Hand-over note after the visit to the children's museum group

They want a wheeled teaching robot for children of five to ten: it has a touch screen on its chest, two arms that gesture, and a head that turns and nods. It listens, talks, shows lessons, reads tagged cards and drives slowly beside a child. The arms carry nothing. They would take 20 a year.

**Size.** At most 600 mm wide, 600 mm deep with the arms hanging, and 1,150 mm high. Middle of the screen 500 to 650 mm up. Two people lift it into a van, so 30 kg at most.

**Given parts.** Their pages are drawn for a 12.1-inch open-frame touch monitor: picture 246 x 184.5 mm, frame 260.5 x 204 mm, 28 mm deep, four M4 threads on a 75 mm square. Cards are 86 x 54 mm, 13.56 MHz.

**Duty.** Indoors, smooth floors, some 1:12 ramps and open stairs. At least 0.4 m/s. It must stop before a stair edge, and stay put on a ramp with the power off. 12 V supply, 60 W on average, two hours per charge. One push by an attendant must stop all motion.

**Gestures.** Arms raised forward by at least 100 degrees; head 40 degrees to each side, 12 degrees up and down.

**Children.** With its wheels held, it must neither break nor fall under 50 N sideways on the head at 900 mm, or 100 N on the middle of the screen. A hanging hand takes 50 N sideways and 150 N down. A pulled arm gives way. No joint traps a finger.

**Look.** Rounded, friendly, glossy white and green.

**Money.** Parts and labour under 9,000 euro each, with any tooling paid back within the first year's twenty.

We have the usual small-series shop: machining, sheet metal, welding, printing, painting and electronics. Our suppliers also do mouldings, castings, forgings, extrusions, vacuum forming and springs.

# The design

**What a child can do to it**

The pushes size this machine. 100 N on the screen, 586 mm up, puts 100 × 0.54 = 54 N m into whatever stands on the base. 50 N sideways on a hand 405 mm below the shoulder puts 20 N m into the shoulder. And 50 N at 900 mm tries to tip the whole robot. A tally with the bought parts comes to 25.6 kg, and 2.5 kg of ballast bring it to 28, so I size the drives for 28.

Weight therefore belongs at the bottom. The sealed lead battery, 12 V 18 Ah, weighs 5.5 kg and stands on a 4 mm steel chassis. The ballast, a steel plate of 208 x 130 x 12 mm, is screwed under the chassis. A lithium pack would be lighter, but here its lightness is no help. It holds 216 Wh, and two hours at 60 W take 120.

**Standing still, yet gripping the floor**

A two-wheeled balancer falls when its power goes, so it is out. Two driven wheels fixed between front and rear casters lose their grip at the foot of a ramp: with the casters touching 203 mm ahead and 284 mm behind, the gap under the tyres is 203 × 284 / 487 / 12 = 9.9 mm. So the chassis stands rigid on four casters, and only the two drives swing, as one bogie, on a 10 mm rod. Two springs of 22 N act 121 mm from that rod and the wheels 73 mm, which gives 2 × 22 × 121 / 73 = 73 N on the tyres. The bogie's own weight brings this to about 100 N.

On a 1:12 ramp the robot needs 28 × 9.81 / 12 = 23 N, or 0.9 N m at each 150 mm wheel. A 25 W gearmotor with 25:1 inside and a 16:32 tooth belt outside gives 2 N m rated and 0.5 m/s. Motors in line with the axles would run into the frame's posts; the belt lifts them forward and clear. Each motor has a spring-applied brake of 0.06 N m, 3 N m at the wheel. That is more than the tyres can grip. Going forward, braking also lifts them about the rod, 63 mm up: at a friction of 0.5 they keep 100 / (1 + 0.5 × 63 / 73) = 70 N, slide at 35 / 28 = 1.25 m/s² and stop the robot from 0.5 m/s in 0.5² / 2.5 = 0.1 m. Four infrared sensors watch the floor for stair edges. The front pair looks 155 mm ahead of where the casters touch, the rear pair 122 mm behind when it backs.

**A skeleton under a soft shape**

The shells could carry the load, but then every push would go through screws in plastic, and opening the back would loosen the robot. Instead two 20 x 40 aluminium profiles, 616 mm long, stand on the chassis. Slots take trays and brackets at any height, and dowels make that height repeatable. The trays are 3 mm aluminium sheet, laser-cut. The shoulder beam and neck yoke are S355 steel, because they are thin and bent hard.

Besides the eyes, the skin has 27 different plastic pieces. Even at 4,000 euro a mould, that is 108,000 euro, or 5,400 per robot in the first year, which the price can't bear. Vacuum forming gives no bosses or inner lips. So I sinter them in PA12 with walls of mostly 2.5 to 3 mm, and fill and paint all but two black grilles. Sintering needs no draft, so screw wells, sensor seats and seam tongues are built in.

The screen leans back 25 degrees, toward a child's eyes. Under it a shallow oval dish, 138 x 92 mm, shows where to hold the card, with the reader behind.

**Joints that may be pulled**

Geared actuators with built-in bearings would do, but six of them eat the budget. I use bus servos of the standard 40 x 20 size and keep a child's side pulls off them.

At the shoulder I budget 0.75 kg of arm, centred 165 mm out: 0.75 × 9.81 × 0.165 = 1.2 N m, against 1.4 rated. The servo sits 44 mm below the axis and drives through a 1:1 gear pair, so the shaft can be hollow for the elbow's lead. The gear is squeezed between two friction linings: 2 × 0.35 × 225 N × 15.6 mm = 2.5 N m, after which it slips. At the hand that is 6 N. A home switch finds the arm again. Two 6804 bearings, 21 mm apart, take the side pull with 20.2 / 0.021 = 960 N each, rated about 2.3 kN static.

At the elbow, hanging the forearm on the servo's spline would put 50 × 0.233 = 11.7 N m into bearings a few millimetres apart. Instead a hub round the servo's overload coupling runs in a 6706 bearing, and a small idler bearing sits opposite, 55.5 mm away: 210 N against static ratings of 950 N and, at the idler, about 380 N. The 4 mm elbow plate sees 50 × 288 / 65 = 220 MPa through its lower link screw's hole, if I ignore the link's support. That asks for S355.

The nod uses the same cradle, bridge and hub. I budget a 1 kg head with 30 mm of lever when tilted, 0.3 N m against 0.7. The turn has a 2:1 gear pair and gives 1.3 N m; about an upright axis it only has to beat friction and inertia. The neck's hollow spindle runs in two 6806 bearings side by side. With centres 7 mm apart, 50 N on the head puts 12.4 / 0.007 = 1.8 kN on each, of about 2.9 kN allowed. That buys a short neck.

For fingers, the moving joints have round faces with small constant gaps: 3.5 mm at the neck's ball and 2.5 mm behind the elbow, where the sleeve meets it. In front of the elbow the sleeve has to open in a wedge for the bent forearm. The chin stays over 12 mm off the neck.

**Leads, building and service**

Power climbs the left post and signals the right. Leads cross neck and shoulders along the axes, where turning only twists them. A latching button on the back cuts wheels and servos and drops the brakes; the computer stays on.

Chassis, posts and drives come first, then casters, ballast, boards and screen, then shoulders, neck and arms as bench-built units. The battery and harnesses follow, and the shells close last, except the neck's collar and the elbow shutters, which go on with their joints. The battery comes out through a rear door with two screws, once its leads and strap are off.

**Check against the visit**

- Size: met. 540 mm wide, 552 deep, 1,016 high, screen at 586.
- Mass: 28 kg by the tally, with the ballast that the pushes below ask for. Guards and skirt must fit in the last 2 kg, so weigh it with them.
- Monitor and cards: met. The bracket takes the 75 mm pattern, and a card fits in the dish.
- Listening, talking, lessons: the hardware is drawn, the software still to be written.
- Speed: met, 0.5 m/s.
- Holding on a ramp: met on the slope by calculation, 23 N at 28 kg against 35 N of grip facing downhill, the worse way. At the foot, where the springs are at their longest and push with 11 N each, about 21 N are left, but only half the weight pulls, with 12 N. Missed there after backing: with the casters turned forward the gap is 227 × 260 / 487 / 12 = 10.1 mm, and the bogie drops only 9.9, so the tyres hang free. The buffers that end its drop must sit lower.
- Stair edges: to be tested. At 0.5 m/s the front pair leaves only (0.155 − 0.1) / 0.5 = 0.1 s to react: it must look further ahead, or the robot keep to 0.4 m/s, for 0.2 s. Backing must be held to 0.25 m/s, which leaves 0.4 s; that limit isn't in the model yet.
- Two hours at 60 W from 12 V: met. At 5 A lead gives about three quarters of its 216 Wh, or 160, against 120.
- Stop: met for the wheels, with one latching button. The arms have no brakes, so whether a raised one sinks when its servo loses power is to be tested. If so, each shoulder and elbow needs a brake.
- Gestures: met. Arms 120 degrees, head 45 to each side, 15 up and down.
- Push on the head: to be tested. Without the ballast, a slanting push of 25.6 × 9.81 × 0.17 / 0.9 = 47 N would tip it, a miss. At 28 kg it takes 28 × 9.81 × 0.19 / 0.9 = 58 N sideways and 52 N on the slant. The first robot must be weighed: under 27 kg it needs more steel. Raised arms bring the weight 9 mm forward, so push it with them up. The yoke bends at 50 × 210 / 60 = 175 MPa, against 355.
- Push on the screen: to be tested. I estimate 101 N at 25 kg, so the ballast is needed here too: about 113 N at 28 kg.
- Hand loads: met in the metal, as 150 N down gives the shoulder 150 × 0.082 = 12.3 N m, less than the side pull; the printed forearm and its screws are to be tested.
- Arm gives way: met for pulls forward and back within its travel, at about 6 N at the hand; missed sideways, where the joints hold. Is that enough for the museum? A sideways release would take another joint in each shoulder.
- Fingers: missed at the wheels and in the elbow's crook; the other joints are to be tested with a probe. The wheel arches have about 7 mm round the tyre. That admits a child's finger: each tyre needs a guard on the bogie, 3.5 mm off it, and perhaps a wider arch. How the guard passes the drum's skin and follows the bogie's drop without opening another gap has to be worked out. An elastic gaiter must close the crook; its shape has to be worked out too, and its drag on the servo be tested. The underplate ends in a bare steel edge at toe height, 104 mm ahead of the drum, and leaves the front casters open at the sides: a soft skirt round it has to be worked out.
- Look: met, in gloss paint.
- Cost: not costed; suppliers' prices are needed before release. Sintered shells, standard servos and one joint set used three times serve it.

The front casters stand far forward and far apart because of pushes from behind on the head. With them 50 mm further back, 28 × 9.81 × 0.14 / 0.9 = 43 N would tip the robot; where they stand, the lever is 0.19 m, the same as sideways. With each 40 mm nearer the middle, a slanting push would need only 28 × 9.81 × 0.15 / 0.9 = 46 N; where they stand, it has about 0.17 m against it: 28 × 9.81 × 0.17 / 0.9 = 52 N, to be tested. On the 3 mm underplate they touch the floor 115 mm past the chassis, or 139 mm once backing has turned them forward. With the whole 275 N on one of them, half the plate's width then sees 275 × 139 / 183 = 209 MPa, against 235. But right behind a caster the chassis is cut back 17 mm, which makes it 234. The plate must be 4 mm thick, for 132 MPa.

Some weak spots remain. The robot leans up to 3 degrees on the bogie's springs before it tips. The tyres can rise only 2.5 mm, so casters lift at a ramp's crest and the robot rocks by (9.9 − 2.5) / 118, or 3.6 degrees: the bogie needs more rise. And 28 mm casters won't climb a sharp 10 mm step.

The model that follows has no tyre guards, no gaiters, no skirt round the front casters and no joint that lets an arm give way sideways. The guards, gaiters, skirt, bogie travel and front plate hold up its release, and so do the tests against tipping and stair falls and the museum's answer on the arms.

design.py (build123d, millimetres) builds the pieces and their assembly, and ends with product, the parts list, where each made piece names the folder of its shop programs. Its other words: bodies: what moves as one, the first standing still; joins: how the copies of a body hold; joints: a tree, each at 0 in the pose drawn; stops: copies that meet at the end of a range; couples: gears, screws, belts and cables; rolls: how it runs on the floor; springs: their two ends; order: each copy with the way it comes from, and how far; show: about six seconds of the product at work; along: threaded on before the wire is fixed; yearly: how many are made in a year; spec: the ratings, loads, sizes and flows of such a product; drives: what moves each axis; tools: tool points with their payload; harnesses: wires and cables with their ends, holds and runs, cut to length. Part 1 of 4:

FILE: design.py
"""Teaching robot: two driven wheels, a chest touch screen, two gesturing arms and a turning, nodding head."""
import functools
import math
from bisect import bisect
from itertools import accumulate

from build123d import *


# ---------------------------------------------------------------- skin
WALL, THIN_WALL, SEAM = 3, 2.5, 0.4
# Upright bodies: z, half width, front y, rear y, y of the widest line, fullness in front and behind. Depths
FACE_ROWS = [(733, 12, -20, 6, -6, 2, 2), (737, 35, -55, 30, -4, 2, 2), (746, 56, -75, 52, -2, 2, 2), (762, 74, -87, 70, 0, 2, 2),
             (780, 86, -93, 82, 0, 2, 2), (803, 95, -96, 90, 0, 2, 2), (838, 100, -97, 94, 0, 2, 2), (871, 99, -93, 92, 0, 2, 2),
             (900, 93, -85, 85, 0, 2, 2), (935, 76, -66, 66, 0, 2, 2)]
HOOD_ROWS = [(733, 12, -20, 6, -6, 2, 2), (737, 35, -40, 32, -4, 2, 2), (746, 56, -50, 55, -2, 2, 2), (762, 74, -54, 75, 0, 2, 2),
             (780, 86, -56, 88, 0, 2, 2), (803, 99, -57, 99, 0, 2, 2), (829, 110, -59, 107, 0, 2, 2), (860, 116, -63, 111, 0, 2, 2),
             (888, 113, -70, 108, -2, 2, 2), (910, 106, -80, 100, -5, 2, 2), (934, 91, -95, 83, -11, 2, 2), (951, 74, -102, 62, -20, 2, 2),
             (969, 52, -99, 30, -34, 2, 2), (986, 35, -90, -3, -46, 2, 2), (1002, 21, -80, -32, -56, 2, 2), (1012, 11, -72, -49, -61, 2, 2),
             (1016, 3, -65, -59, -62, 2, 2)]
WAIST_ROWS = [(37, 136, -92, 320, 20, 2.4, 6.5), (62, 139, -76, 308, 14, 2.5, 6), (120, 143, -76, 250, 2, 2.2, 4), (170, 149, -81, 199, -6, 2, 3.4),
              (205, 150, -81, 172, -10, 2, 3.4), (226, 146, -82, 158, -10, 2, 3.4), (248, 137, -86, 146, -10, 2.1, 3.3),
              (275, 128, -97, 133, -10, 2.2, 3.2), (305, 122, -116, 121, -10, 2.5, 3), (340, 119, -132, 107, -10, 2.8, 3), (392, 119, -138, 92, -10, 3, 3)]
BROW = [(97.6, 812), (100.6, 838), (99, 858), (93, 874), (83, 887), (66, 901), (44, 914), (22, 922), (0, 924)]  # x, z of the hood's opening
# Chest: its outline (x, z), and rings of that outline from the screen to the back (size, share of the depth).
CHEST_OUTLINE = [(0, 322), (59, 332), (110, 363), (144, 408), (165, 464), (171, 522), (166, 585), (156, 645), (147, 682), (132, 699), (85, 717), (40, 722), (0, 723)]
CHEST_RINGS = [(0.16, 1), (0.4, 0.999), (0.62, 0.994), (0.8, 0.98), (0.92, 0.952), (0.98, 0.895), (1, 0.79), (1, 0.62), (0.992, 0.42), (0.968, 0.23),
               (0.9, 0.09), (0.75, 0.025), (0.5, 0.004), (0.2, 0)]
CHEST_Z, CHEST_PROUD, BELLY_Z, BELLY_R = 522, 14, 480, 170
BACK_Y, BACK_LEAN = 110, 4
SADDLE_Z, SADDLE_R, GRILLE_H = 494, 173.5, 8
SCREEN_Y, SCREEN_Z, SCREEN_LEAN, SCREEN_W, SCREEN_H = -105, 586, 25, 246, 184.5
DISH_Z, DISH_A, DISH_B, DISH_DEPTH = 435, 69, 46, 5
# Drum and domes: x, radius.
DRUM_Y, DRUM_Z, DRUM_X, RING_W, BLEND_R = -25, 122, 180, 10, 12
DRUM_PROFILE = [(0, 69), (31, 71), (62, 77), (95, 86), (125, 95), (150, 101), (168, 103.6), (DRUM_X, 104)]
DOME_PROFILE = [(DRUM_X + RING_W, 102), (198, 95), (204, 83), (210, 64), (215, 34), (217, 0)]
# Fin and forearm: z, inner x, outer x, x of the deepest line, half depth.
FIN_ROWS = [(684, 62, 144, 118, 31), (700, 66, 149, 122, 30), (716, 80, 151, 127, 25), (726, 103, 149, 132, 18), (734, 123, 145, 136, 10), (738, 134, 140, 137, 3)]
FIN_Y = 14
SHOULDER_Z, SHOULDER_X, ELBOW_Z, POD_X, POD_R = 652, 149, 480, 234, 46
FOREARM_ROWS = [(247, 203, 209, 206, 3), (250, 194, 217, 206, 11), (258, 187, 226, 207, 18), (274, 182, 235, 210, 25), (306, 180, 247, 216, 33),
                (354, 179, 260, 225, 40), (402, 179, 266, 231, 44), (445, 179, 269, POD_X, 45.5), (ELBOW_Z, 179, 269, POD_X, POD_R)]
# Upper arm: outer x, z, inner x, z, half depth.
ARM_ROWS = [(143, 691, 143, 613, 39), (171, 690, 160, 612, 37), (201, 663, 174, 603, 34), (224, 621, 183, 586, 31), (238, 575, 188, 560, 29),
            (244, 530, 190, 525, 28), (245, 492, 191, 492, 28)]
NECK_R, NOD_Z, BALL_R, NECK_DISH_R, NECK_DISH_Z = 42, 790, 66, 72, 713
BALL_GAP, NECK_OPENING = 3.5, [(80.5, 720), (61.5, 770)]  # radius, z: with the nod on its stop its edge stays over 12 off the neck
EYE_X, EYE_Z, EYE_A, EYE_B, EYE_SLANT, EYE_T = 46, 854, 25.5, 36.5, 22, 2
NOSE_Z, MOUTH_Z, CAMERA_Z, INFRARED_Z, RANGER_Z = 824, 802, 967, 355, 270
HATCH_Z, HATCH_A, HATCH_B = 52, 120, 95
SPLIT_LINE = [(0, 760), (0, 598), (-90, 372), (-90, 300)]  # y, z of the seam behind the shield
POD_SPLIT = [(203.5, 540), (203.5, 440), (188, 425), (188, 230)]  # x, z of the seam inside the forearm
BACK_SPLIT_Z, LIP_W, LIP_T = 562, 5, 2
DOOR_W, DOOR_Z0, DOOR_Z1 = 194, 46, 248
LUG_R, RING_MIDDLE, RING_SCREW_ANGLES, DOME_SCREW_ANGLES = 89, 132.5, (-95, -20, 20, 95), (-108, -42, 108)  # from the ring's middle, which lies opposite the wheel
SIDE_RANGER_R, SIDE_RANGER_ANGLE = 78, 208
SPEAKER_X, SPEAKER_Z, SPEAKER_HOLES, SPEAKER_SINK = 112, 480, 42, 14.5
FAN_X, STOP_X, STOP_Z, FAN_HOLES = -46, 46, 612, 40
EDGE_BEAMS = [((58.5, -132.5, 355), (215, -340, 0)), ((112, 62, 421), (260, 400, 0))]  # stair-edge sensors: the seat inside the chest, and the spot on the floor
ARCH_GAP, TYRE_GAP, FENDER_X, FENDER_Z = 7, 2.5, 125, 18

# ---------------------------------------------------------------- frame
SHEET, BEND_R, PLATE = 3, 3, 4
CLEAR = {3: 3.4, 4: 4.5, 5: 5.5}  # ISO 273 medium
PITCH = {3: 0.5, 4: 0.7, 5: 0.8}
PILOT_D, BOSS_D = 2.3, 8  # for 2.9 thread-forming screws
CHASSIS_Z = 40
DECK_Z = CHASSIS_Z + PLATE
UNDER_Z = CHASSIS_Z - SHEET
CHASSIS_OUTLINE = [(122, 196), (122, 92), (138, 80), (138, 54), (108, 54), (108, -48), (70, -70)]
CHASSIS_WINDOWS = [(12, 64, 52), (87, 110, 62), (172, 100, 28)]  # y, width, depth: between the posts, under the battery, and over the tail plate
TAIL_OUTLINE = [(82, 158), (112, 272), (112, 308), (72, 308), (16, 204)]
UNDER_END = -16
UNDER_Y, UNDER_HALF, UNDER_LIP_Z = -233, 122, 24
BALLAST, BALLAST_Y = (208, 130, 12), 61
POST_X, POST_Y, POST_W, POST_D, POST_H, POST_THREAD = 52, 22, 20, 40, 616, 15
POST_SIDE, POST_FRONT, POST_BACK, POST_TOP = POST_X + POST_W / 2, POST_Y - POST_D / 2, POST_Y + POST_D / 2, DECK_Z + POST_H
POST_CORES = (POST_Y - POST_W / 2, POST_Y + POST_W / 2)
T_SLOT = [(3.1, 0), (3.1, 1.8), (5.5, 1.8), (5.5, 3.4), (2.8, 6.1)]  # slot 6: half width, depth
BATTERY, BATTERY_Y, TERMINAL_X, TERMINAL_Y = (181, 77, 167), 86.5, 76, 108
BATTERY_Z = DECK_Z + SHEET
BATTERY_PLAY, FOAM_T = 1.5, 3  # the foam is 4.5 thick when free
STRAP_W, STRAP_Y, STRAP_Z = 50, BATTERY_Y + BATTERY[1] / 2 + FOAM_T + SHEET, BATTERY_Z + BATTERY[2] + FOAM_T + SHEET
PANEL_Y, PANEL_Z, PANEL_TOP, PANEL_HALF = 112, 274, 305, 44
SWITCH_X, JACK_X, FUSE_X = -23, 3, 25
TIE_MOUNT_H, TRAY_END = 3.5, 154
DOWEL_D, DOWEL_L, DOWEL_HOLE = 4, 16, 4.3  # ISO 2338
CASTER_X, CASTER_Y, CASTER_R, CASTER_W, TRAIL, CASTER_PLATE = 99, -197, 14, 13, 12, 1.5
REAR_CASTER_X, REAR_CASTER_Y = 92, 290
BOARD_T, BOARD_HOLE, STANDOFF_H = 1.6, 3.2, 10
DRIVE_BOARD, DRIVE_BOARD_Z = (140, 120), 260
SERVO_BOARD, SERVO_BOARD_Z = (130, 110), 478
# The boards' sockets, from J1 on: kind, x, y, turn, nets from pin 1 on.
DRIVE_SOCKETS = {
    "battery and switch": ("Mega-Fit", 60, 10, 90, "GND BAT BAT_FUSED BAT_ON"), "charger": ("XH3", 63, -14, 90, "CHARGE GND PLUG"),
    "computer supply": ("VH2", 30, 51, 0, "PC12 GND"), "servo supply": ("XT30 socket", 52, 51, 180, "GND SERVO12"),
    "left motor": ("Micro-Fit", 47.5, -49, 0, "L_M1 GND L_M2 BRAKE12 +5V L_A L_B BRAKE"), "right motor": ("Micro-Fit", 23.5, -49, 0, "R_M1 GND R_M2 BRAKE12 +5V R_A R_B BRAKE"),
    "serial": ("PH3", -30, 52, 0, "GND PC_TX PC_RX"), "link": ("PH5", -50, 52, 0, "AUX12 GND LINK_DOWN LINK_UP STOP"),
    "reader and infrared": ("PH8", 8, 52, 0, "+5V GND SDA SCL +5V GND IR_TX IR_RX"),
    "floor sensors": ("PH6", -13, 52, 0, "EDGE1 GND +5V EDGE2 GND +5V"),
    "front ranger": ("PH4", -62, -12, 90, "+5V F_PING F_ECHO GND"), "left ranger": ("PH4", 63, -43, 90, "+5V SIDE_PING L_ECHO GND"),
    "right ranger": ("PH4", -62, -43, 90, "+5V SIDE_PING R_ECHO GND")}
SERVO_SOCKETS = {
    "servo supply": ("XT30 plug", -45, -46, 180, "GND SERVO12"), "link": ("PH5", 44, -47, 0, DRIVE_SOCKETS["link"][-1]),
    "left elbow": ("XH3", -49, 46, 0, "BUS1 A_7V4 GND"), "left shoulder": ("XH6", -31, 46, 0, "BUS2 A_7V4 GND AUX12 GND L_HOME"),
    "head yaw": ("XH3", -13, 46, 0, "BUS3 A_7V4 GND"), "head pitch": ("XH3", 13, 46, 0, "BUS4 B_7V4 GND"),
    "right shoulder": ("XH6", 31, 46, 0, "BUS5 B_7V4 GND AUX12 GND R_HOME"), "right elbow": ("XH3", 49, 46, 0, "BUS6 B_7V4 GND"),
    "left speaker": ("PH2", -58, -16, 90, "L_SPK1 L_SPK2"), "right speaker": ("PH2", 58, -16, 90, "R_SPK1 R_SPK2"),
    "fan": ("KK2", 58, 30, 90, "AUX12 GND"), "stop button": ("XH2", -58, 30, 90, "AUX12 STOP"), "audio": ("PH3", 58, 10, 90, "L_LINE GND R_LINE"),
    "floor sensors": ("PH6", -25, -47, 0, "EDGE3 GND +5V EDGE4 GND +5V")}
COMPUTER_Z, COMPUTER_MOUTH = 460, 8
COMPUTER_SOCKETS = {"power": (35, -76, 9), "serial": (-30, -76, 8), "video": (-25, -60, 21), "panel": (25, -60, 14),
                    "camera": (24, 76, 14), "microphone": (-20, 76, 6), "audio": (-38, 76, 8)}  # x, y, width
MONITOR, MONITOR_BACK, VESA = (260.5, 204, 10), 28, 75  # VESA 75, M4

# ---------------------------------------------------------------- drives
WHEEL_Y, WHEEL_R, WHEEL_W, WHEEL_AT, HUB_AT, HUB_END = 18, 75, 24, 32, 27, 49
BLOCK_X, BLOCK_T, BLOCK_LIP, BLOCK_THREAD, BLOCK_FILLET = 142, 30, 2, 10, 9
# The chassis stands rigid on its four casters. The bogie carries only the two drives: it swings on its front rod, and two springs press its tyres down with 100 N.
PIVOT_Y, PIVOT_Z, TIE_ROD_Y, TIE_ROD_Z, ROD_D, ROD_L = -55, 63, -10, 70, 10, 280
BOGIE_DROOP, BOGIE_BUMP = 7.75, 2  # the tyres drop 9.9 at the foot of a 1:12 ramp, and rise 2.5; rubber buffers end both ways
NOSE_T, SPRING_SEAT, SPRING_SINK = 10, 21, 2
SPRING_X, SPRING_Y, SPRING_Z = BLOCK_X - BLOCK_T / 2, 66, PIVOT_Z + NOSE_T - SPRING_SINK
SPRING = dict(wire=1.4, outer=20, active_coils=9, free_length=75, fitted_length=42)  # 0.68 N/mm: 22 N as fitted, 11 N at full droop
BUFFER_D, BUFFER_BORE, BUFFER_T, BUMP_GAP, GUIDE_D, GUIDE_HOLE = 16, 9.7, 2, 4, 10, 13
SPRING_GUIDE = [(GUIDE_D, DECK_Z - SPRING_Z, BUMP_GAP + BUFFER_T), (BUFFER_D, BUMP_GAP + BUFFER_T, SPRING["fitted_length"]), (22, SPRING["fitted_length"], SPRING["fitted_length"] + 3)]
BLOCK_HALF, NOSE_AT = 25, PIVOT_Z - WHEEL_R
BLOCK_OUTLINE = [(-82, -BLOCK_HALF), (26, -BLOCK_HALF), (35, NOSE_AT), (61, NOSE_AT), (61, NOSE_AT + NOSE_T), (28, NOSE_AT + NOSE_T), (28, BLOCK_HALF), (-28, BLOCK_HALF), (-82, -6)]  # about the axle
PIVOT_BUSH = [(14.03, -SHEET, 0), (20, 0, BLOCK_X - BLOCK_T - POST_SIDE - SHEET - 0.3)]
PIVOT_BORE = [(ROD_D + 0.05, -SHEET, PIVOT_BUSH[-1][2])]
BEARINGS = {"6001": (12, 17.1, 28, 8), "6804": (20, 23.8, 32, 7), "6806": (30, 33.8, 42, 7), "6706": (30, 32.4, 37, 4), "625": (5, 8.5, 16, 5)}  # bore, inner ring, outside, width
BELT_PITCH, BELT_W, BELT_CENTRES, BELT_LEAN, PULLEY_AT = 5, 9, 63.7, 46, 6  # HTD 250-5M-9
MOTOR_TEETH, WHEEL_TEETH = 16, 32
MOTOR_Y = WHEEL_Y - BELT_CENTRES * math.sin(math.radians(BELT_LEAN))
MOTOR_Z = WHEEL_R + BELT_CENTRES * math.cos(math.radians(BELT_LEAN))
MOTOR_L, SET_SCREW_AT = 136, 23
KEY_W, KEY_L, KEY_AT, KEY_DEPTH, AXLE_FLAT, AXLE_THREAD = 4, 16, 38, 2.5, 5.2, 12  # DIN 6885 A
# Turned pieces: diameter, from, to along the axis.
AXLE_STEPS = [(12.01, -33, -29.15), (9, -29.15, -28), (12.01, -28, 0), (16, 0, PULLEY_AT), (11.96, PULLEY_AT, 48.5)]  # the bearings sit on 12 m5
SHOULDER_HOUSING = dict(outside=[(36, -3, 0), (54, 0, 4), (38, 4, 30)], inside=[(29, -3, -1), (32, -1, 27), (33.2, 27, 28.6), (32, 28.6, 30)], circle=46)
NECK_HOUSING = dict(outside=[(50, -21, -8), (66, -8, -4), (50, -4, 0)], inside=[(39, -21, -18.5), (42, -18.5, -4.5), (43.2, -4.5, -2.9), (42, -2.9, 0)], circle=58)
SHOULDER_SHAFT = dict(outside=[(20, -35.5, -27), (20, -27, 27), (23, 27, 41), (36, 41, 47), (17, 47, 49.5)], bore=12, circle=28)
NECK_SPINDLE = dict(outside=[(30, -23, -20.1), (28.8, -20.1, -18.5), (30, -18.5, -4.5), (33, -4.5, 6), (46, 6, 13.5), (25.95, 13.5, 24)], bore=20, circle=38)
SPACERS = {"axle": (16, 12.1, 12), "outer": (31.9, 29, 14), "inner": (23, 20.1, 14), "clutch": (23, 20.1, 4.5)}  # outside, bore, length
LEAD_IN, BOND_GAP = 0.4, 0.04
BEAM_X, BEAM_Z0, BEAM_NOTCHES = 111, 588, [(41, 622), (70, POST_TOP - 1)]
MODULE, GEAR_W, BACKLASH = 1, 8, 0.1
SHOULDER_TEETH, NECK_TEETH, NECK_PINION_TEETH = 44, 60, 30
NECK_BOSS_D, NECK_BOSS_H = 56, 1  # on the neck gear: it carries the yoke clear over the pinion's teeth
SHOULDER_SERVO_Z = SHOULDER_Z - MODULE * SHOULDER_TEETH
YAW_SERVO_Y = MODULE * (NECK_TEETH + NECK_PINION_TEETH) / 2
CLUTCH_D, CLUTCH_T, CLUTCH_THREAD, SHAFT_FLAT, SHAFT_FLAT_END = 41, 2, 8.5, 8.5, -5
LINING_D, LINING_T = 40, 1
WAVE_SPRING = (30, 21, 4)  # outside, bore, fitted height; 7 when free, 75 N/mm: with friction 0.35 the clutch slips at 2.5 N m, and at a tenth less after 0.3 of wear
STOP_R, STOP_ANGLE, STOP_ARM_T, FINGER_W, HOME_ANGLE, HOME_SWITCH = 33, -6, 5, 10, 45, (-4.7, 15.3)
# Standard servo, 40 x 20 with holes 48 x 10: along its length from the output, and heights from the top of its ears.
SERVO_FRONT, SERVO_TAIL, SERVO_W, SERVO_BOTTOM, SERVO_TOP, EAR_T, HORN_Z, HORN_T, HORN_BOSS, SERVO_LEAD_Z = -10, 30, 20, -29.5, 8, 2.5, 13.5, 4, 6, -26
CLUTCH_AT = -HORN_Z - GEAR_W - LINING_T - CLUTCH_T
SAVER_D, SAVER_Z, SPLINE_Z = 22, 17.5, 12
CRADLE_FLOOR, CRADLE_END, CRADLE_THREAD, LEAD_SLOT, IDLER_GAP = 4, 8, 7, 4, 4
CRADLE_H = CRADLE_FLOOR - SERVO_BOTTOM - EAR_T
HORN_AT = CRADLE_FLOOR - SERVO_BOTTOM + SAVER_Z
# Elbows and nod: a hub round the servo saver runs in a 6706 in a bridge over the servo, which is left with the torque only.
BRIDGE_H, BRIDGE_FLOOR, BRIDGE_LIP, BRIDGE_FILLET, BRIDGE_BORE = 13.5, 7.5, 35, 11, 6
OUTPUT_Z = BRIDGE_H - BEARINGS["6706"][3]
OUTPUT_HUB = [(BEARINGS["6706"][0] - BOND_GAP, OUTPUT_Z, BRIDGE_H), (32, BRIDGE_H, BRIDGE_H + 0.5), (44, BRIDGE_H + 0.5, SAVER_Z)]
OUTPUT_BORE = [(SAVER_D + 0.2, OUTPUT_Z, SAVER_Z)]
HUB_X, LINK_X, LINK_W, LINK_BEND_Z, LINK_ANGLE, TAIL_ANGLE = BEAM_X + SHOULDER_SHAFT["outside"][-1][1], 205, 30, 626, 55, 45
HUB_T, LINK_T, LINK_END_Z, LINK_FILLET, ELBOW_PLATE_TOP = 10, 12, 528, 9, 585
LINK_BEVEL = [(3, LINK_END_Z), (LINK_W / 2, LINK_END_Z + 10)]  # y, z: the link's end stays inside the sleeve
ELBOW_OVERRUN, CROOK_ANGLE, POD_GAP, POT_GAP, PEG_D, PEG_SLOT = 2, 40, 2.5, 0.5, 4, 1
SLOT_PLAY, SLOT_END, SLOT_RAMPS = 0.8, 17, (34.2, 37.5)  # the pod's slot ends so far under the elbow; on its inner and outer side, the half depth at which the ends start to slope
SHUTTER = [(19, 0), (19, -2.5), (30, -2.5), (32, 0), (36.5, 0), (38.7, PLATE), (29, PLATE), (29, 0)]  # radius, and height from the elbow plate's inner face
SPIGOT_D, SPIGOT_SEAT = 6, 6.1
IDLER_STEPS = [(4.97, -10, -IDLER_GAP), (8, -IDLER_GAP, 0), (SPIGOT_D + 0.03, 0, 6.5)]
NECK_Z = POST_TOP + PLATE
YOKE_X, YOKE_W, YOKE_Z, YAW_STOP_R, YAW_STOP_AT, YAW_STOP = -28, 40, POST_TOP + SAVER_Z + GEAR_W + NECK_BOSS_H, 35, -60, 50
HEAD_FRAME_Y, CHEEK_T, CHEEK_R, CHEEK_TOP, CHEEK_THREAD = -40, 8, 12, 30, 7
NOD_PIN_R, NOD_PIN_D, NOD_PIN_L, NOD_SLOT = 22, 6, 14, 15.5  # ISO 2338; with its play the pin meets the ends of its slot at 16 degrees
CHEEK_X = YOKE_X - SHEET - IDLER_GAP
CHEEK_OUTLINE = [(HEAD_FRAME_Y, 2), (-CHEEK_R, -CHEEK_R), (CHEEK_R, -CHEEK_R), (CHEEK_R, CHEEK_TOP), (HEAD_FRAME_Y, CHEEK_TOP)]
LENS_RING, LENS_BORE = [(17, -12, 0), (20, 0, 2)], [(14.1, -12, 0), (12, 0, 2)]


# ---------------------------------------------------------------- hole patterns
def paired(*points):
    return [(s * x, y) for s in (1, -1) for x, y in points]


def corners(w, h, x=0, y=0):
    return [(x + a * w / 2, y + b * h / 2) for a in (1, -1) for b in (1, -1)]


def polar(r, angle):
    return r * math.cos(math.radians(angle)), r * math.sin(math.radians(angle))


def bolt_circle(d, start=45):
    return [polar(d / 2, start + 90 * k) for k in range(4)]


def shifted(points, x, y):
    return [(u + x, v + y) for u, v in points]


POST_HOLES = paired(*((POST_X, y) for y in POST_CORES))
BLOCK_HOLES, SPRING_HOLES = corners(46, 40), paired((SPRING_X, SPRING_Y))
RODS = [(PIVOT_Y, PIVOT_Z), (TIE_ROD_Y, TIE_ROD_Z)]
ROD_HOLES = shifted(RODS, -WHEEL_Y, -WHEEL_R)
ROD_THREADS = [((y, -BLOCK_T / 2), BLOCK_HALF + z - 2) for y, z in ROD_HOLES]  # on the block's sole, and the depth
MOTOR_HOLES, HORN_HOLES = bolt_circle(35), bolt_circle(14)
EAR_HOLES = corners(48, 10, (SERVO_FRONT + SERVO_TAIL) / 2)
TAIL_EARS, NOSE_EARS = EAR_HOLES[:2], EAR_HOLES[2:]
CRADLE_TAIL = [(TAIL_EARS[0][0], 0)]
CRADLE_HOLES = CRADLE_TAIL + NOSE_EARS
OUTPUT_HOLES, SHUTTER_HOLES = [polar(18, a) for a in (-105, 0, 105)], paired(polar(24, 270 - TAIL_ANGLE))
HATCH_HOLES, SKIRT_HOLES = paired((30, -61)), paired((114, 112), (114, 184))
CASTER_HOLES, EDGE_HOLES = corners(29, 23), paired((18.5, 0))
CASTER_STUDS, TAIL_STUDS = paired(*shifted(CASTER_HOLES, CASTER_X, CASTER_Y)), paired(*shifted(CASTER_HOLES, REAR_CASTER_X, REAR_CASTER_Y))
UNDER_HOLES = paired((98, -24), (40, -24))
TAIL_HOLES, TRAY_HOLES, STRAP_FEET = paired((72, 166), (72, 188)), paired((60, 134)), paired((14, 146))
GUSSET_FEET, GUSSET_HOLES = [(80, -9), (80, 30)], [(POST_CORES[0], 72), (POST_CORES[1], 116)]
BALLAST_HOLES = paired((97, 8), (97, 112))
CHASSIS_THREADS = UNDER_HOLES + TAIL_HOLES + TRAY_HOLES + STRAP_FEET + paired(*GUSSET_FEET) + BALLAST_HOLES
FRONT_TRAY_HOLES, REAR_TRAY_HOLES = paired((POST_X, 190), (POST_X, 350), (POST_X, 553)), paired((POST_X, 410), (POST_X, 546))
PANEL_HOLES, STRAP_HOLES, DOOR_HOLES = paired((POST_X, 234), (POST_X, 284)), paired((14, 236)), [(0, 200), (0, 140)]
BEAM_HOLES, CHEEK_HOLES = paired((POST_X, 597), (POST_X, 648)), [(POST_CORES[0], 576), (POST_CORES[0], 604)]
FRONT_DOWEL_Z, SIDE_DOWEL, BACK_DOWEL_Z = 270, (POST_CORES[0], 590), {"panel": 259, "tray": 478, "beam": 615}  # dowels in the posts set each plate's height
DRIVE_BOARD_HOLES, SERVO_BOARD_HOLES = (corners(w - 10, h - 10) + [(0, 0)] for w, h in (DRIVE_BOARD, SERVO_BOARD))
MEGA_FIT_PEGS = [(3.18, 8.02), (3.18, -8.02)]  # Molex 76829-0004
ITX_HOLES = [(-78.65, 74.84), (78.83, 51.98), (-78.65, -80.1), (78.83, -80.1)]  # Mini-ITX
SHIELD_HOLES = paired((141, -26), (141, -96))
LOWER_BACK_HOLES, UPPER_BACK_HOLES = paired((82, 408), (82, 546)), paired((96, 662))
BASE_SEAM_HOLES = paired((108, 312), (128, 232))
STOP_HOLES = paired(polar(STOP_R, STOP_ANGLE))
FIN_HOLES = [(112, FIN_Y), (130, FIN_Y)]
COLLAR_PEGS, COLLAR_HOLES = paired((47, -14)), paired((56, 50))
FACE_HOLES, HOOD_HOLES, IDLER_CHEEK_HOLES = paired((44, 830), (44, 864)), paired((80, 800), (74, 876)), (8, 22)
SLEEVE_HOLES, SLEEVE_CLAMP, LINK_HOLES = paired((7, 578), (7, 548)), (183, 668), [(0, 535), (0, 563)]
FOREARM_HOLES, COVER_HOLES, COVER_PEGS, TIP_SCREW = [(0, -28), (0, -50)], paired((14, 412)), [(0, 398), (0, 330)], (180, 288)
RANGER_HOLES, READER_HOLES = paired((24, 0)), corners(70, 40)
GEARS = {"shoulder gear": (SHOULDER_TEETH, 20.1, []), "shoulder pinion": (SHOULDER_TEETH, 6.1, HORN_HOLES),
         "neck gear": (NECK_TEETH, 26.1, bolt_circle(NECK_SPINDLE["circle"])), "neck pinion": (NECK_PINION_TEETH, 6.1, HORN_HOLES)}  # teeth, bore, screw holes


# ================================================================ sculpted bodies
def faired(rows, count):
    """count rows along a natural cubic spline through the given ones."""
    steps = [math.dist(a, b) ** 0.5 for a, b in zip(rows, rows[1:])]
    knots = [0, *accumulate(steps)]
    bows = [[0] * len(rows[0]) for _ in rows]
    for _ in range(40):
        for k, (g, h) in enumerate(zip(steps, steps[1:]), 1):
            bows[k] = [(6 * ((c - b) / h - (b - a) / g) - g * p - h * q) / (2 * (g + h))
                       for a, b, c, p, q in zip(rows[k - 1], rows[k], rows[k + 1], bows[k - 1], bows[k + 1])]
    out = []
    for i in range(count):
        s = knots[-1] * i / (count - 1)
        k = min(bisect(knots, s), len(steps)) - 1
        t = (s - knots[k]) / steps[k]
        out.append([a + t * (b - a) - steps[k] ** 2 / 6 * t * (1 - t) * ((2 - t) * p + (1 + t) * q)
                    for a, b, p, q in zip(rows[k], rows[k + 1], bows[k], bows[k + 1])])
    return out


def spaced(points, count):
    """count points at even steps round a closed outline."""
    run = [0, *accumulate((b - a).length for a, b in zip(points, points[1:]))]
    spots = [(bisect(run, s) - 1, s) for s in (run[-1] * k / count for k in range(count))]
    return [points[i] + (points[i + 1] - points[i]) * ((s - run[i]) / (run[i + 1] - run[i])) for i, s in spots]


def oval(z, x0, x1, xm, y0, y1, ym, front=2, rear=2, count=24):
    """A level section of four quarter ovals about xm, ym; fullness 2 is an ellipse."""
    points = []
    for k in range(241):
        c, s = -math.sin(k * math.pi / 120), math.cos(k * math.pi / 120)
        n = rear if s > 0 else front
        r = (abs(c) ** n + abs(s) ** n) ** (-1 / n)
        points.append(Vector(xm + r * c * (x1 - xm if c > 0 else xm - x0), ym + r * s * (y1 - ym if s > 0 else ym - y0), z))
    return spaced(points, count)


def chest_front_y(z):
    """The shield leans with the screen and curves back under the belly."""
    return SCREEN_Y - CHEST_PROUD + (z - SCREEN_Z) * math.tan(math.radians(SCREEN_LEAN)) + max(BELLY_Z - z, 0) ** 2 / (2 * BELLY_R)


def chest_back_y(z):
    return BACK_Y - (z - CHEST_Z) * math.tan(math.radians(BACK_LEAN))


def both_halves(half):
    return [*half, *((-x, z) for x, z in half[-2::-1])]


@functools.cache
def sections(name):
    """The rings of points that a body is lofted through."""
    if name == "chest":
        line = Edge.make_spline([Vector(x, 0, z - CHEST_Z) for x, z in both_halves(CHEST_OUTLINE)[:-1]], periodic=True)
        outline = [line.position_at(k / 48) for k in range(48)]
        rings = [([(p.X * size, CHEST_Z + p.Z * size) for p in outline], share) for size, share in faired(CHEST_RINGS, 30)]
        return [[Vector(x, share * chest_front_y(z) + (1 - share) * chest_back_y(z), z) for x, z in ring] for ring, share in rings]
    if name == "arm":
        turns = [(k + 1.5) * math.pi / 8 for k in range(16)]
        return [[Vector((xo + xi) / 2, deep * math.cos(t), (zo + zi) / 2) + Vector(xo - xi, 0, zo - zi) * (math.sin(t) / 2) for t in turns]
                for xo, zo, xi, zi, deep in faired(ARM_ROWS, 14)]
    if name == "fin":
        return [oval(z, x0, x1, xm, FIN_Y - deep, FIN_Y + deep, FIN_Y) for z, x0, x1, xm, deep in faired(FIN_ROWS, 12)]
    if name == "forearm":
        _, inner, outer, _, _ = FOREARM_ROWS[-1]
        dome = [(ELBOW_Z + POD_R * math.sin(t), POD_X + (inner - POD_X) * math.cos(t), POD_X + (outer - POD_X) * math.cos(t), POD_X, POD_R * math.cos(t))
                for t in map(math.radians, (15, 30, 45, 60, 74, 85))]
        return [oval(z, x0, x1, xm, -deep, deep, 0) for z, x0, x1, xm, deep in faired(FOREARM_ROWS + dome, 32)]
    rows = {"face": FACE_ROWS, "hood": HOOD_ROWS, "waist": WAIST_ROWS}[name]
    return [oval(z, -half, half, 0, *rest, count=32 if name == "waist" else 24) for z, half, *rest in faired(rows, 2 * len(rows))]


@functools.cache
def body(name, inset=0.0):
    """A smooth solid through a body's sections, set in all round by inset (out, if negative)."""
    rings, wires = sections(name), []
    count = len(rings[0])
    inward = lambda k, i: (rings[min(k + 1, len(rings) - 1)][i] - rings[max(k - 1, 0)][i]).cross(rings[k][(i + 1) % count] - rings[k][i - 1]).normalized()
    middle = rings[len(rings) // 2]
    way = math.copysign(1, inward(len(rings) // 2, 0).dot(middle[count // 2] - middle[0]))
    for k, ring in enumerate(rings):
        points = [p + inward(k, i) * (inset * way) for i, p in enumerate(ring)]
        if k in (0, len(rings) - 1):
            square = (ring[count // 3] - ring[0]).cross(ring[2 * count // 3] - ring[0]).normalized()
            level = sum(p.dot(square) for p in points) / count
            points = [p + square * (level - p.dot(square)) for p in points]
        heading = lambda i: ((points[i + 1] - points[i - 1]) * 8 - (points[i + 2] - points[i - 2])) / 12
        half = count // 2
        wires.append(Wire([Edge.make_spline((points + points[:1])[a:a + half + 1], [heading(a), heading(b)], parameters=list(range(half + 1)), scale=False)
                           for a, b in ((0, half), (half, 0))]))
    return Solid.make_loft(wires)


@functools.cache
def on_skin(name, x, z, side=-1):
    """The plane that touches a body's front (or back: side 1) at x, z, with its normal outward."""
    point, normal = max(body(name).find_intersection_points(Axis((x + 0.01, 0, z), (0, 1, 0))), key=lambda hit: hit[0].Y * side)
    normal = Vector(normal.X if x else 0, normal.Y, normal.Z)
    return Plane((x, point.Y, z), x_dir=Vector(0, 0, 1).cross(normal), z_dir=normal)


@functools.cache
def drum(inset=0.0):
    """The waisted drum that lies across the base."""
    curve = [(x + (inset if x == DRUM_X else 0), r - inset) for x, r in DRUM_PROFILE]
    with BuildPart() as part:
        with BuildSketch(Plane((0, DRUM_Y, DRUM_Z))):
            with BuildLine():
                rim = Spline(*both_halves(curve[::-1]))
                Polyline(rim @ 0, (curve[-1][0], 0), (-curve[-1][0], 0), rim @ 1)
            make_face()
        revolve(axis=Axis((0, DRUM_Y, DRUM_Z), (1, 0, 0)))
    return part.part


# ================================================================ features
FAR = 1200
SCREEN = Plane((0, SCREEN_Y, SCREEN_Z), x_dir=(1, 0, 0), z_dir=(0, *polar(1, 180 - SCREEN_LEAN)))


def level(z, up=1):
    """x, y at a height."""
    return Plane((0, 0, z), x_dir=(1, 0, 0), z_dir=(0, 0, up))


def facing(y, way=-1):
    """x, z at a depth, looking to the front (or the back: way 1, where x runs the other way)."""
    return Plane((0, y, 0), x_dir=(-way, 0, 0), z_dir=(0, way, 0))


def flank(x, y=0, z=0, way=1):
    """y, z at a width, looking to +x (or -x: way -1, where y runs the other way)."""
    return Plane((x, y, z), x_dir=(0, way, 0), z_dir=(way, 0, 0))


def block(x=(-FAR, FAR), y=(-FAR, FAR), z=(-FAR, FAR), on=Plane.XY):
    """A box between limits; one number is a half width."""
    (x0, x1), (y0, y1), (z0, z1) = (sorted(v) if isinstance(v, tuple) else (-v, v) for v in (x, y, z))
    return Solid.make_box(x1 - x0, y1 - y0, z1 - z0, Plane(on.from_local_coords((x0, y0, z0)), on.x_dir, on.z_dir))


def rods(on, points, d, z0, z1):
    """Cylinders at points of a plane, from z0 to z1 along its normal."""
    return [Solid.make_cylinder(d / 2, abs(z1 - z0), Plane(on.from_local_coords((x, y, min(z0, z1))), on.x_dir, on.z_dir)) for x, y in points]


def rod(on, d, z0, z1):
    return rods(on, [(0, 0)], d, z0, z1)[0]


def prism(on, points, z0, z1, r=0):
    """A polygon on a plane, its corners rounded, extruded from z0 to z1."""
    face = Face(Wire.make_polygon([on.from_local_coords((x, y, z0)) for x, y in points]))
    return Solid.extrude(face.fillet_2d(r, face.vertices()) if r else face, on.z_dir * (z1 - z0))


def pad(on, x, y, z0, z1, r):
    """A rectangle between limits with round corners, extruded from z0 to z1."""
    (x0, x1), (y0, y1) = (v if isinstance(v, tuple) else (-v, v) for v in (x, y))
    return prism(on, [(x0, y0), (x1, y0), (x1, y1), (x0, y1)], z0, z1, r)


def join(*solids):
    add(list(solids))


def cut(*solids):
    add(list(solids), mode=Mode.SUBTRACT)


def keep(solid):
    add(solid, mode=Mode.INTERSECT)


def less(solid, *tools):
    """A solid with tools taken out of it, one after the other."""
    with BuildPart() as part:
        add(solid)
        for tool in tools:
            add(tool, mode=Mode.SUBTRACT)
    return part.part


def within(solid, region):
    with BuildPart() as part:
        add(solid)
        keep(region)
    return part.part


def whole(part):
    """The piece without its offcuts."""
    return Part([max(part.solids(), key=lambda s: s.volume)])


def mirrored(piece, about=Plane.YZ):
    with BuildPart() as part:
        mirror(piece, about)
    return part.part


def well(on, points, d=3, floor=3, far=200):
    """A screw's clearance hole through a floor on the plane, and the shaft that its head and the driver go down."""
    return [a + b for a, b in zip(rods(on, points, CLEAR[d], -1, floor + 1), rods(on, points, 2 * d + 0.6, floor, far))]


def vents(on, d, pitch=6, wide=3):
    """Slots that fill a circle."""
    rows = [(k + 0.5) * pitch for k in range(-int(d / 2 // pitch), int(d / 2 // pitch))]
    return [pad(on, math.sqrt(d * d / 4 - y * y) - wide / 2, (y - wide / 2, y + wide / 2), 0, 20, wide / 2 - 0.2) for y in rows]


def lip(name, wall, root, reach):
    """A tongue inside a shell's wall: fast to it in the region root, and clear of the next shell as far as reach."""
    with BuildPart() as part:
        add(within(body(name, wall + 0.3), reach))
        join(within(body(name, wall / 2), root))
        cut(body(name, wall + 0.3 + LIP_T))
    return part.part


# ================================================================ head shells
def brow(grow, y0, y1):
    """The hood's opening, drawn through from y0 to y1."""
    arch = both_halves(BROW)
    ways = [(Vector(arch[min(k + 1, len(arch) - 1)]) - Vector(arch[max(k - 1, 0)])).normalized() for k in range(len(arch))]
    arch = [(x + w.Y * grow, z - w.X * grow) for (x, z), w in zip(arch, ways)]
    low = arch[0][1]
    with BuildPart() as part:
        with BuildSketch(facing(y1)):
            with BuildLine():
                Spline(*arch)
                Polyline(arch[0], (140, low), (140, 700), (-140, 700), (-140, low), arch[-1])
            make_face()
        extrude(amount=y1 - y0)
    return part.part


def neck_opening(grow=0.0):
    """The flared mouth that lets the head nod on the neck and leaves a finger room under the chin."""
    (wide, low), (narrow, high) = NECK_OPENING
    return Solid.make_cone(wide + grow, narrow + grow, high - low, Plane((0, 0, low), x_dir=(1, 1, 0)))


def neck_ball():
    return Solid.make_sphere(BALL_R + BALL_GAP, Plane((0, 0, NOD_Z), x_dir=(0, 1, 0)))


def eye_outline(side, grow=0.0):
    with BuildPart() as part:
        with BuildSketch(facing(-30)):
            with Locations((side * EYE_X, EYE_Z)):
                Ellipse(EYE_A + grow, EYE_B + grow, rotation=side * EYE_SLANT)
        extrude(amount=90)
    return part.part


def microphone_seat():
    return Plane((0, on_skin("face", 0, MOUTH_Z).origin.Y + 5, MOUTH_Z), x_dir=(1, 0, 0), z_dir=(0, -1, 0))


def camera_seat():
    return Plane((0, on_skin("hood", 0, CAMERA_Z).origin.Y + 2, CAMERA_Z), x_dir=(1, 0, 0), z_dir=(0, -1, 0))


def make_face_shell():
    nose, mouth, microphone = on_skin("face", 0, NOSE_Z), on_skin("face", 0, MOUTH_Z), microphone_seat()
    with BuildPart() as lips:
        with BuildSketch(mouth.offset(7)):
            Ellipse(25, 9.5)
            split(bisect_by=Plane.XZ)
        revolve(axis=Axis(mouth.offset(7).origin, mouth.x_dir))
    with BuildPart() as button:
        with BuildSketch(nose.offset(-1.5)):
            Ellipse(7.5, 9.5)
            split(bisect_by=Plane.YZ)
        revolve(axis=Axis(nose.offset(-1.5).origin, nose.y_dir))
    room = less(within(body("face", WALL), brow(-WALL, -150, 10)), neck_opening(THIN_WALL),
                rods(facing(HEAD_FRAME_Y - SHEET), FACE_HOLES, BOSS_D, 0, 70) + rods(facing(0), HOOD_HOLES, BOSS_D, -20, 90) + [rod(microphone, 14, -6, 10)])
    with BuildPart() as part:
        add(body("face"))
        keep(brow(0, -150, 0))
        cut(room)
        cut(neck_opening())
        cut(neck_ball())
        cut(*(less(eye_outline(s, 0.4), body("face", EYE_T / 2 + 0.1)) for s in (1, -1)))  # eye seats
        join(button.part)
        cut(lips.part)
        cut(rod(microphone, 4, -1, 10) + rod(microphone, 10.2, -8, 0))
        cut(*rods(facing(HEAD_FRAME_Y - SHEET), FACE_HOLES, PILOT_D, 0, 9), *rods(facing(0), HOOD_HOLES, PILOT_D, 0, 9))
    return whole(part)


@functools.cache
def make_eye_left():
    with BuildPart() as part:
        add(eye_outline(1))
        keep(body("face", -EYE_T / 2))
        cut(body("face", EYE_T / 2))
    return part.part


def make_eye_right():
    return mirrored(make_eye_left())


def make_hood():
    """The green hood, which is also the back of the head."""
    camera = camera_seat()
    room = less(body("hood", THIN_WALL), brow(SEAM + THIN_WALL, -150, THIN_WALL) + block(y=(-150, THIN_WALL), z=(700, BROW[0][1] + 12)), neck_opening(THIN_WALL),
                rods(facing(0, 1), HOOD_HOLES, 11, 0, 130) + [rod(camera, 24, -12, 20)])
    with BuildPart() as part:
        add(body("hood"))
        cut(brow(SEAM, -150, 0))
        cut(room)
        cut(less(within(body("face", 8), brow(-WALL, -1, THIN_WALL + 0.5)), neck_opening(THIN_WALL), rods(facing(0, 1), HOOD_HOLES, 22, -2, 10)))  # leaves a rim for the face
        cut(neck_opening())
        cut(neck_ball())
        cut(rod(camera, LENS_RING[0][0] + 0.5, -14, 1) + rod(camera, LENS_RING[1][0] + 0.8, 0, 20))
        cut(*well(facing(0, 1), HOOD_HOLES))
    return whole(part)


def make_neck_collar():
    """A tube that ends in a ball zone about the nodding axis."""
    foot, rim = YOKE_Z + SHEET + 2, NOD_Z - 8
    start = lambda r, ball: (r, NOD_Z - math.sqrt(ball ** 2 - r ** 2))
    end = lambda ball: (math.sqrt(ball ** 2 - (NOD_Z - rim) ** 2), rim)
    bore, hollow = NECK_R - THIN_WALL, BALL_R - THIN_WALL
    with BuildPart() as part:
        with BuildSketch(Plane.YZ):
            with BuildLine():
                Polyline(start(NECK_R, BALL_R), (NECK_R, foot), (bore, foot), start(bore, hollow))
                RadiusArc(start(bore, hollow), end(hollow), -hollow)
                Line(end(hollow), end(BALL_R))
                RadiusArc(end(BALL_R), start(NECK_R, BALL_R), BALL_R)
            make_face()
        revolve(axis=Axis.Z)
        ribs = [block((bore + 1, math.hypot(x, y)), 3, (0.5, 10), Plane((0, 0, foot), x_dir=(x, y, 0))) for x, y in COLLAR_HOLES]
        join(*ribs, *(less(lug, rod(level(0), 2 * bore + 1, 0, rim)) for lug in rods(level(foot), COLLAR_PEGS, 20, 0.5, 10)))
        join(*rods(level(0), COLLAR_PEGS, 10, NECK_Z, foot + 1), *rods(level(0), COLLAR_HOLES, 11, NECK_Z, foot + 10))
        join(*rods(level(NECK_Z), COLLAR_PEGS, PEG_D, -3, 0))
        cut(*well(level(NECK_Z), COLLAR_HOLES, far=50))
    return part.part


# ================================================================ chest shells
def shoulder_sockets(grow=0.0):
    """The dishes that the arms' roots turn in."""
    floor = SHOULDER_X - 2 - grow
    with BuildPart() as part:
        with BuildSketch(Plane.XZ.shift_origin((0, 0, SHOULDER_Z))):
            Polygon((floor, 0), (190, 0), (190, 76 + grow), (172, 51 + grow), (160, 43.5 + grow), (floor, 42 + grow), align=None)
        revolve(axis=Axis((0, 0, SHOULDER_Z), (1, 0, 0)))
        mirror(about=Plane.YZ)
    return part.part


def neck_dish(grow=0.0):
    """The shallow hollow round the foot of the neck; it leaves a finger room under the nodding chin."""
    return Solid.make_cone(NECK_DISH_R - 8 + grow / 2, NECK_DISH_R + 12 + 2.5 * grow, 10 + grow, Plane((0, 0, NECK_DISH_Z - grow), x_dir=(0, 1, 0)))


def seam_zone(y0, y1):
    """All that lies from y0 to y1 behind the shield's seam."""
    return prism(flank(0), shifted(SPLIT_LINE, y0, 0) + shifted(SPLIT_LINE, y1, 0)[::-1], -200, 200)


def chest_openings():
    """For the neck, the frame and the shoulder shafts."""
    return [rod(Plane((0, 0, 0), x_dir=(0, 1, 0)), 2 * NECK_R + 1.6, 690, 760), pad(level(0), 80, (-100, 82), 300, 385, 10),
            rod(Plane((0, 0, SHOULDER_Z), x_dir=(0, 0, 1), z_dir=(1, 0, 0)), 26, -200, 200)]


def reader_seat():
    return on_skin("chest", 0, DISH_Z).offset(-DISH_DEPTH - 13.5)


def infrared_seat():
    return on_skin("chest", 0, INFRARED_Z).offset(-1.5)


def edge_seats(beam):
    """A left and a right stair-edge sensor, each behind its window and aimed at its spot."""
    pair = [[Vector(s * x, y, z) for x, y, z in beam] for s in (1, -1)]
    return [Plane(seat, x_dir=(spot - seat).cross(Vector(0, 1, 0)), z_dir=spot - seat) for seat, spot in pair]


def edge_bosses(beam):
    return [pad(on, 23, 9.5, 0, 65, 3) for on in edge_seats(beam)]


def edge_windows(beam):
    return [tool for on in edge_seats(beam) for tool in (block(15.2, 7, (-1, 70), on), *rods(on, EDGE_HOLES, PILOT_D, 0, 9))]


def speaker_seat(side):
    return on_skin("chest", side * SPEAKER_X, SPEAKER_Z, 1).offset(-SPEAKER_SINK)


def fan_seat():
    return on_skin("chest", FAN_X, STOP_Z, 1).offset(-10)


def stop_seat():
    return on_skin("chest", STOP_X, STOP_Z, 1).offset(-0.6)


SHIELD_LAY = Rot(-SCREEN_LEAN, 0, 0) * Pos(0, 0, -CHEST_Z)  # the shield's own frame: aslant, as it lies in the powder bed


def dish(grow=0):
    """The sunk oval that a tagged card is laid on; its rim slopes and its floor follows the skin."""
    with BuildPart() as part:
        for height in (-18, 2):
            with BuildSketch(on_skin("chest", 0, DISH_Z).offset(height)):
                Ellipse(*(half + 0.8 * height + 1.3 * grow for half in (DISH_A, DISH_B)))
        loft(ruled=True)
        cut(body("chest", DISH_DEPTH + grow))
    return part.part


def make_chest_shield():
    reader, infrared = reader_seat(), infrared_seat()
    with BuildPart() as window:
        for height, flare in ((-1, 0), (24, 5)):
            with BuildSketch(SCREEN.offset(height)):
                RectangleRounded(SCREEN_W + flare, SCREEN_H + flare, 2 + flare / 2)
        loft(ruled=True)
    room = less(body("chest", WALL), dish(WALL), pad(SCREEN, SCREEN_W / 2 + 5, SCREEN_H / 2 + 5, 1, 30, 5),
                rods(SCREEN, SHIELD_HOLES, 12, -MONITOR_BACK, 20) + rods(reader, READER_HOLES, BOSS_D, 0, 25) + [rod(infrared, 26, -4, 10)] + edge_bosses(EDGE_BEAMS[0]))
    tongue = less(lip("chest", WALL, seam_zone(-LIP_W, -1), seam_zone(1 - LIP_W, LIP_W)), rod(flank(0, 0, SHOULDER_Z), 110, 132, 200), rod(flank(0, 0, SHOULDER_Z), 110, -200, -132),
                  block(NECK_DISH_R + 8, z=(690, FAR)))
    with BuildPart() as shell:
        add(body("chest"))
        keep(seam_zone(-300, 0))
        cut(dish())
        cut(less(room, shoulder_sockets(WALL), neck_dish(WALL)))
        cut(shoulder_sockets(), neck_dish())
        join(tongue)
        cut(window.part, *chest_openings())
        cut(block(MONITOR[0] / 2 + 1, MONITOR[1] / 2 + 1, (-12, 1), SCREEN))
        cut(rod(infrared, 12.6, -6, 1) + rod(infrared, 21, 0, 10))
        cut(*rods(SCREEN, SHIELD_HOLES, 5, -MONITOR_BACK, 9 - MONITOR_BACK), *rods(reader, READER_HOLES, PILOT_D, 0, 9), *edge_windows(EDGE_BEAMS[0]))
    with BuildPart() as part:
        add(whole(shell).transform_shape(Matrix(SHIELD_LAY.wrapped.Transformation())))
    return part.part


def make_upper_back():
    fan, stop, seat = fan_seat(), stop_seat(), facing(POST_BACK + SHEET, 1)
    fin_holes = paired(*FIN_HOLES)
    room = less(body("chest", WALL), shoulder_sockets(WALL), neck_dish(WALL),
                rods(seat, UPPER_BACK_HOLES, 13, 0, 90) + [less(pad(fan, 25, 25, 0, 20, 5), rod(fan, 46, -1, 21)), rod(stop, 34, -4, 10)]
                + [rods(level(fin_seat_z(x)), [(x, y)], BOSS_D, 0, 30)[0] for x, y in fin_holes])
    with BuildPart() as part:
        add(body("chest"))
        keep(within(seam_zone(SEAM, 300), block(z=(BACK_SPLIT_Z + SEAM, FAR))))
        cut(room)
        cut(shoulder_sockets(), neck_dish())
        cut(*chest_openings())
        cut(rod(stop, 22.6, -6, 1) + rod(stop, 31, 0, 10))  # IEC 60947-5-1, 22 mm
        cut(*vents(fan, 44), *rods(fan, corners(FAN_HOLES, FAN_HOLES), PILOT_D, 0, 7.5), *well(seat, UPPER_BACK_HOLES))
        cut(*rods(level(0), fin_holes, CLEAR[3], 686, 730))
    return whole(part)

def make_lower_back():
    seat, speakers = facing(POST_BACK + SHEET, 1), [speaker_seat(s) for s in (1, -1)]
    room = less(body("chest", WALL), rods(seat, LOWER_BACK_HOLES, 13, 0, 90) + [less(pad(p, 26, 26, 0, 20, 5), rod(p, 46, -1, 21)) for p in speakers]
                + edge_bosses(EDGE_BEAMS[1]))
    tongue = lip("chest", WALL, block(z=(BACK_SPLIT_Z - LIP_W, BACK_SPLIT_Z - 1)), block(z=(BACK_SPLIT_Z + 1 - LIP_W, BACK_SPLIT_Z + LIP_W)))
    with BuildPart() as part:
        add(body("chest"))
        keep(within(seam_zone(SEAM, 300), block(z=(0, BACK_SPLIT_Z))))
        cut(room)
        join(within(tongue, seam_zone(LIP_W + 2, 300)))
        cut(*chest_openings())
        cut(*edge_windows(EDGE_BEAMS[1]))
        cut(*well(seat, LOWER_BACK_HOLES), *(tool for p in speakers for tool in vents(p, 44) + rods(p, corners(SPEAKER_HOLES, SPEAKER_HOLES), PILOT_D, 0, 8)))
    return whole(part)


def fin_seat_z(x):
    """Where the head of a fin's screw bears, under the shoulder's slope."""
    return 701 - (abs(x) - FIN_HOLES[0][0]) / 2


@functools.cache
def make_fin_left():
    with BuildPart() as part:
        add(body("fin"))
        cut(body("chest", -0.1))
        cut(rod(flank(0, 0, SHOULDER_Z), 86, 120, 200), block(z=(0, 690)))
        cut(*(rods(level(fin_seat_z(x)), [(x, y)], PILOT_D, 0, 18)[0] for x, y in FIN_HOLES))
    return whole(part)


def make_fin_right():
    return mirrored(make_fin_left())


# ================================================================ base shells
def saddle(r):
    return rod(Plane((0, 0, SADDLE_Z), x_dir=(0, 0, 1), z_dir=(0, 1, 0)), 2 * r, -300, 300)


def drum_end(side, x=DRUM_X):
    return flank(side * x, DRUM_Y, DRUM_Z, side)


def ring_seat(side):
    """On the drum's end, with x toward the ring's middle."""
    return Plane(drum_end(side).location * Rot(0, 0, 90 + side * (RING_MIDDLE - 90)))


def axle(side):
    return flank(side * BLOCK_X, WHEEL_Y, WHEEL_R, side)


def front_ranger_seat():
    """Upright behind the waist's overhang, so that the ranger looks level."""
    return Plane((0, on_skin("waist", 0, RANGER_Z).origin.Y + 20, RANGER_Z), x_dir=(0, 0, 1), z_dir=(0, -1, 0))


def hatch_outline(grow):
    with BuildPart() as part:
        with BuildSketch(facing(1)):
            with Locations((0, HATCH_Z)):
                Ellipse(HATCH_A + grow, HATCH_B + grow)
        extrude(amount=150)
        keep(block(z=(DECK_Z - SEAM - grow, FAR)))
    return part.part


def door_outline(grow):
    return pad(facing(BATTERY_Y, 1), DOOR_W / 2 + grow, (DOOR_Z0 - grow, DOOR_Z1 + grow), 0, 240, 6 + grow)


@functools.cache
def base_shell():
    """Waist, drum, the apron under it and the skirt behind as one hollow body, before it is parted."""
    ranger, panel, door = front_ranger_seat(), facing(PANEL_Y + 0.5, 1), facing(STRAP_Y, 1)
    lugs = [polar(LUG_R, a) for a in RING_SCREW_ANGLES]
    with BuildPart() as room:
        add(body("waist", WALL))
        keep(block(z=(CHASSIS_Z, FAR)))
        join(drum(WALL))
        join(*(within(drum(1.4), pad(flank(0), (15, 55), (20, 70), s * 148, s * 164, 4)) for s in (1, -1)))  # a thinner wall where the belts swing close
        cut(*(pad(Plane(ring_seat(s).location * Rot(0, 0, a)), (LUG_R - 5, 112), 5, -9, 5, 4) for s in (1, -1) for a in RING_SCREW_ANGLES))
        cut(*rods(facing(0), BASE_SEAM_HOLES, 11, -150, 150), *rods(ranger, RANGER_HOLES, 7, 0, 45), *rods(door, DOOR_HOLES, 13, 0, 120),
            pad(panel, PANEL_HALF - 1, (PANEL_Z - 17, PANEL_Z + 17), 0, 50, 6), *(pad(level(DECK_Z), (x - 6, x + 6), (y - 40, y + 6), 0, 10, 5) for x, y in HATCH_HOLES))
        cut(*rods(ranger, paired((11.5, 0)), 19, 5, 45), *(pad(level(DECK_Z), (x - math.copysign(6, x), 1.4 * x), (y - 7, y + 7), 0, 10, 5) for x, y in SKIRT_HOLES))
    with BuildPart() as part:
        add(body("waist"))
        join(drum())
        lofted, revolved = (part.faces().filter_by(kind).edges() for kind in (GeomType.BSPLINE, GeomType.REVOLUTION))
        fillet([edge for edge in lofted if edge in revolved], BLEND_R)
        cut(room.part)
        cut(saddle(SADDLE_R + GRILLE_H))
        cut(*(rod(axle(s), 2 * (WHEEL_R + ARCH_GAP), WHEEL_AT - 3, WHEEL_AT + WHEEL_W + 10) for s in (1, -1)))  # wheel arches
        cut(*(pad(flank(0), (0, 83), (10, 92), s * FENDER_X, s * (BLOCK_X + 8), 8) for s in (1, -1)))  # room for the bogie's swing, under the fenders
        cut(block(UNDER_HALF + 1, (-150, 0), (0, DECK_Z)) + block(FENDER_X + 1, (-52, 54), (0, DECK_Z)) + block(BLOCK_X, (44, FAR), (0, CHASSIS_Z + SEAM)))
        cut(*(hole for s in (1, -1) for hole in rods(ring_seat(s), lugs, PILOT_D, -10, 1)), *rods(ranger, paired((11.5, 0)), 15, 0, 45),
            *rods(ranger, RANGER_HOLES, PILOT_D, 0, 9), *well(door, DOOR_HOLES), pad(panel, PANEL_HALF - 4, (PANEL_Z - 14, PANEL_Z + 14), -1, 60, 3),
            *rods(level(DECK_Z), HATCH_HOLES + SKIRT_HOLES, 5, 0, 8))
    return part.part


def make_base_front():
    with BuildPart() as part:
        add(base_shell())
        keep(block(y=(-FAR, 0)))
        cut(hatch_outline(SEAM), *rods(facing(0), BASE_SEAM_HOLES, PILOT_D, 0, 9))
    return whole(part)


def make_hatch():
    with BuildPart() as part:
        add(base_shell())
        keep(within(hatch_outline(-SEAM), block(y=(-FAR, DRUM_Y - 2))))
    return whole(part)


def arch(grow, x0, x1):
    """The room behind and over the left tyre, from x0 to x1."""
    r = WHEEL_R + ARCH_GAP - 0.5 + grow
    return rod(flank(0, WHEEL_Y, WHEEL_R), 2 * r, x0, x1) + block((x0, x1), (-SEAM, WHEEL_Y + r), (0, WHEEL_R))


@functools.cache
def fender():
    """Covers the left tyre where it leaves the drum, nearly to the floor, and the spring beside it."""
    inner, outer, rim = BLOCK_X + WHEEL_AT - TYRE_GAP, DRUM_X + RING_W - SEAM, DRUM_PROFILE[-1][1]
    with BuildPart() as part:
        add(arch(WALL, FENDER_X, outer))
        cut(arch(0, inner, outer), arch(0, FENDER_X, inner - WALL))
        keep(block(y=(SEAM, FAR), z=(FENDER_Z, FAR)))
        cut(block((0, inner - WALL), z=(0, CHASSIS_Z + SEAM)))
        cut(rod(drum_end(1), 2 * (rim - 4), -15, RING_W))
        cut(drum(WALL / 2))
        cut(body("waist", WALL / 2))
    return whole(part)


def make_base_rear():
    with BuildPart() as part:
        add(base_shell())
        keep(block(y=(0, FAR)))
        join(fender(), mirrored(fender()))
        cut(door_outline(SEAM), *well(facing(0, 1), BASE_SEAM_HOLES))
    return whole(part)


def make_battery_door():
    with BuildPart() as part:
        add(base_shell())
        keep(door_outline(0))
    return whole(part)
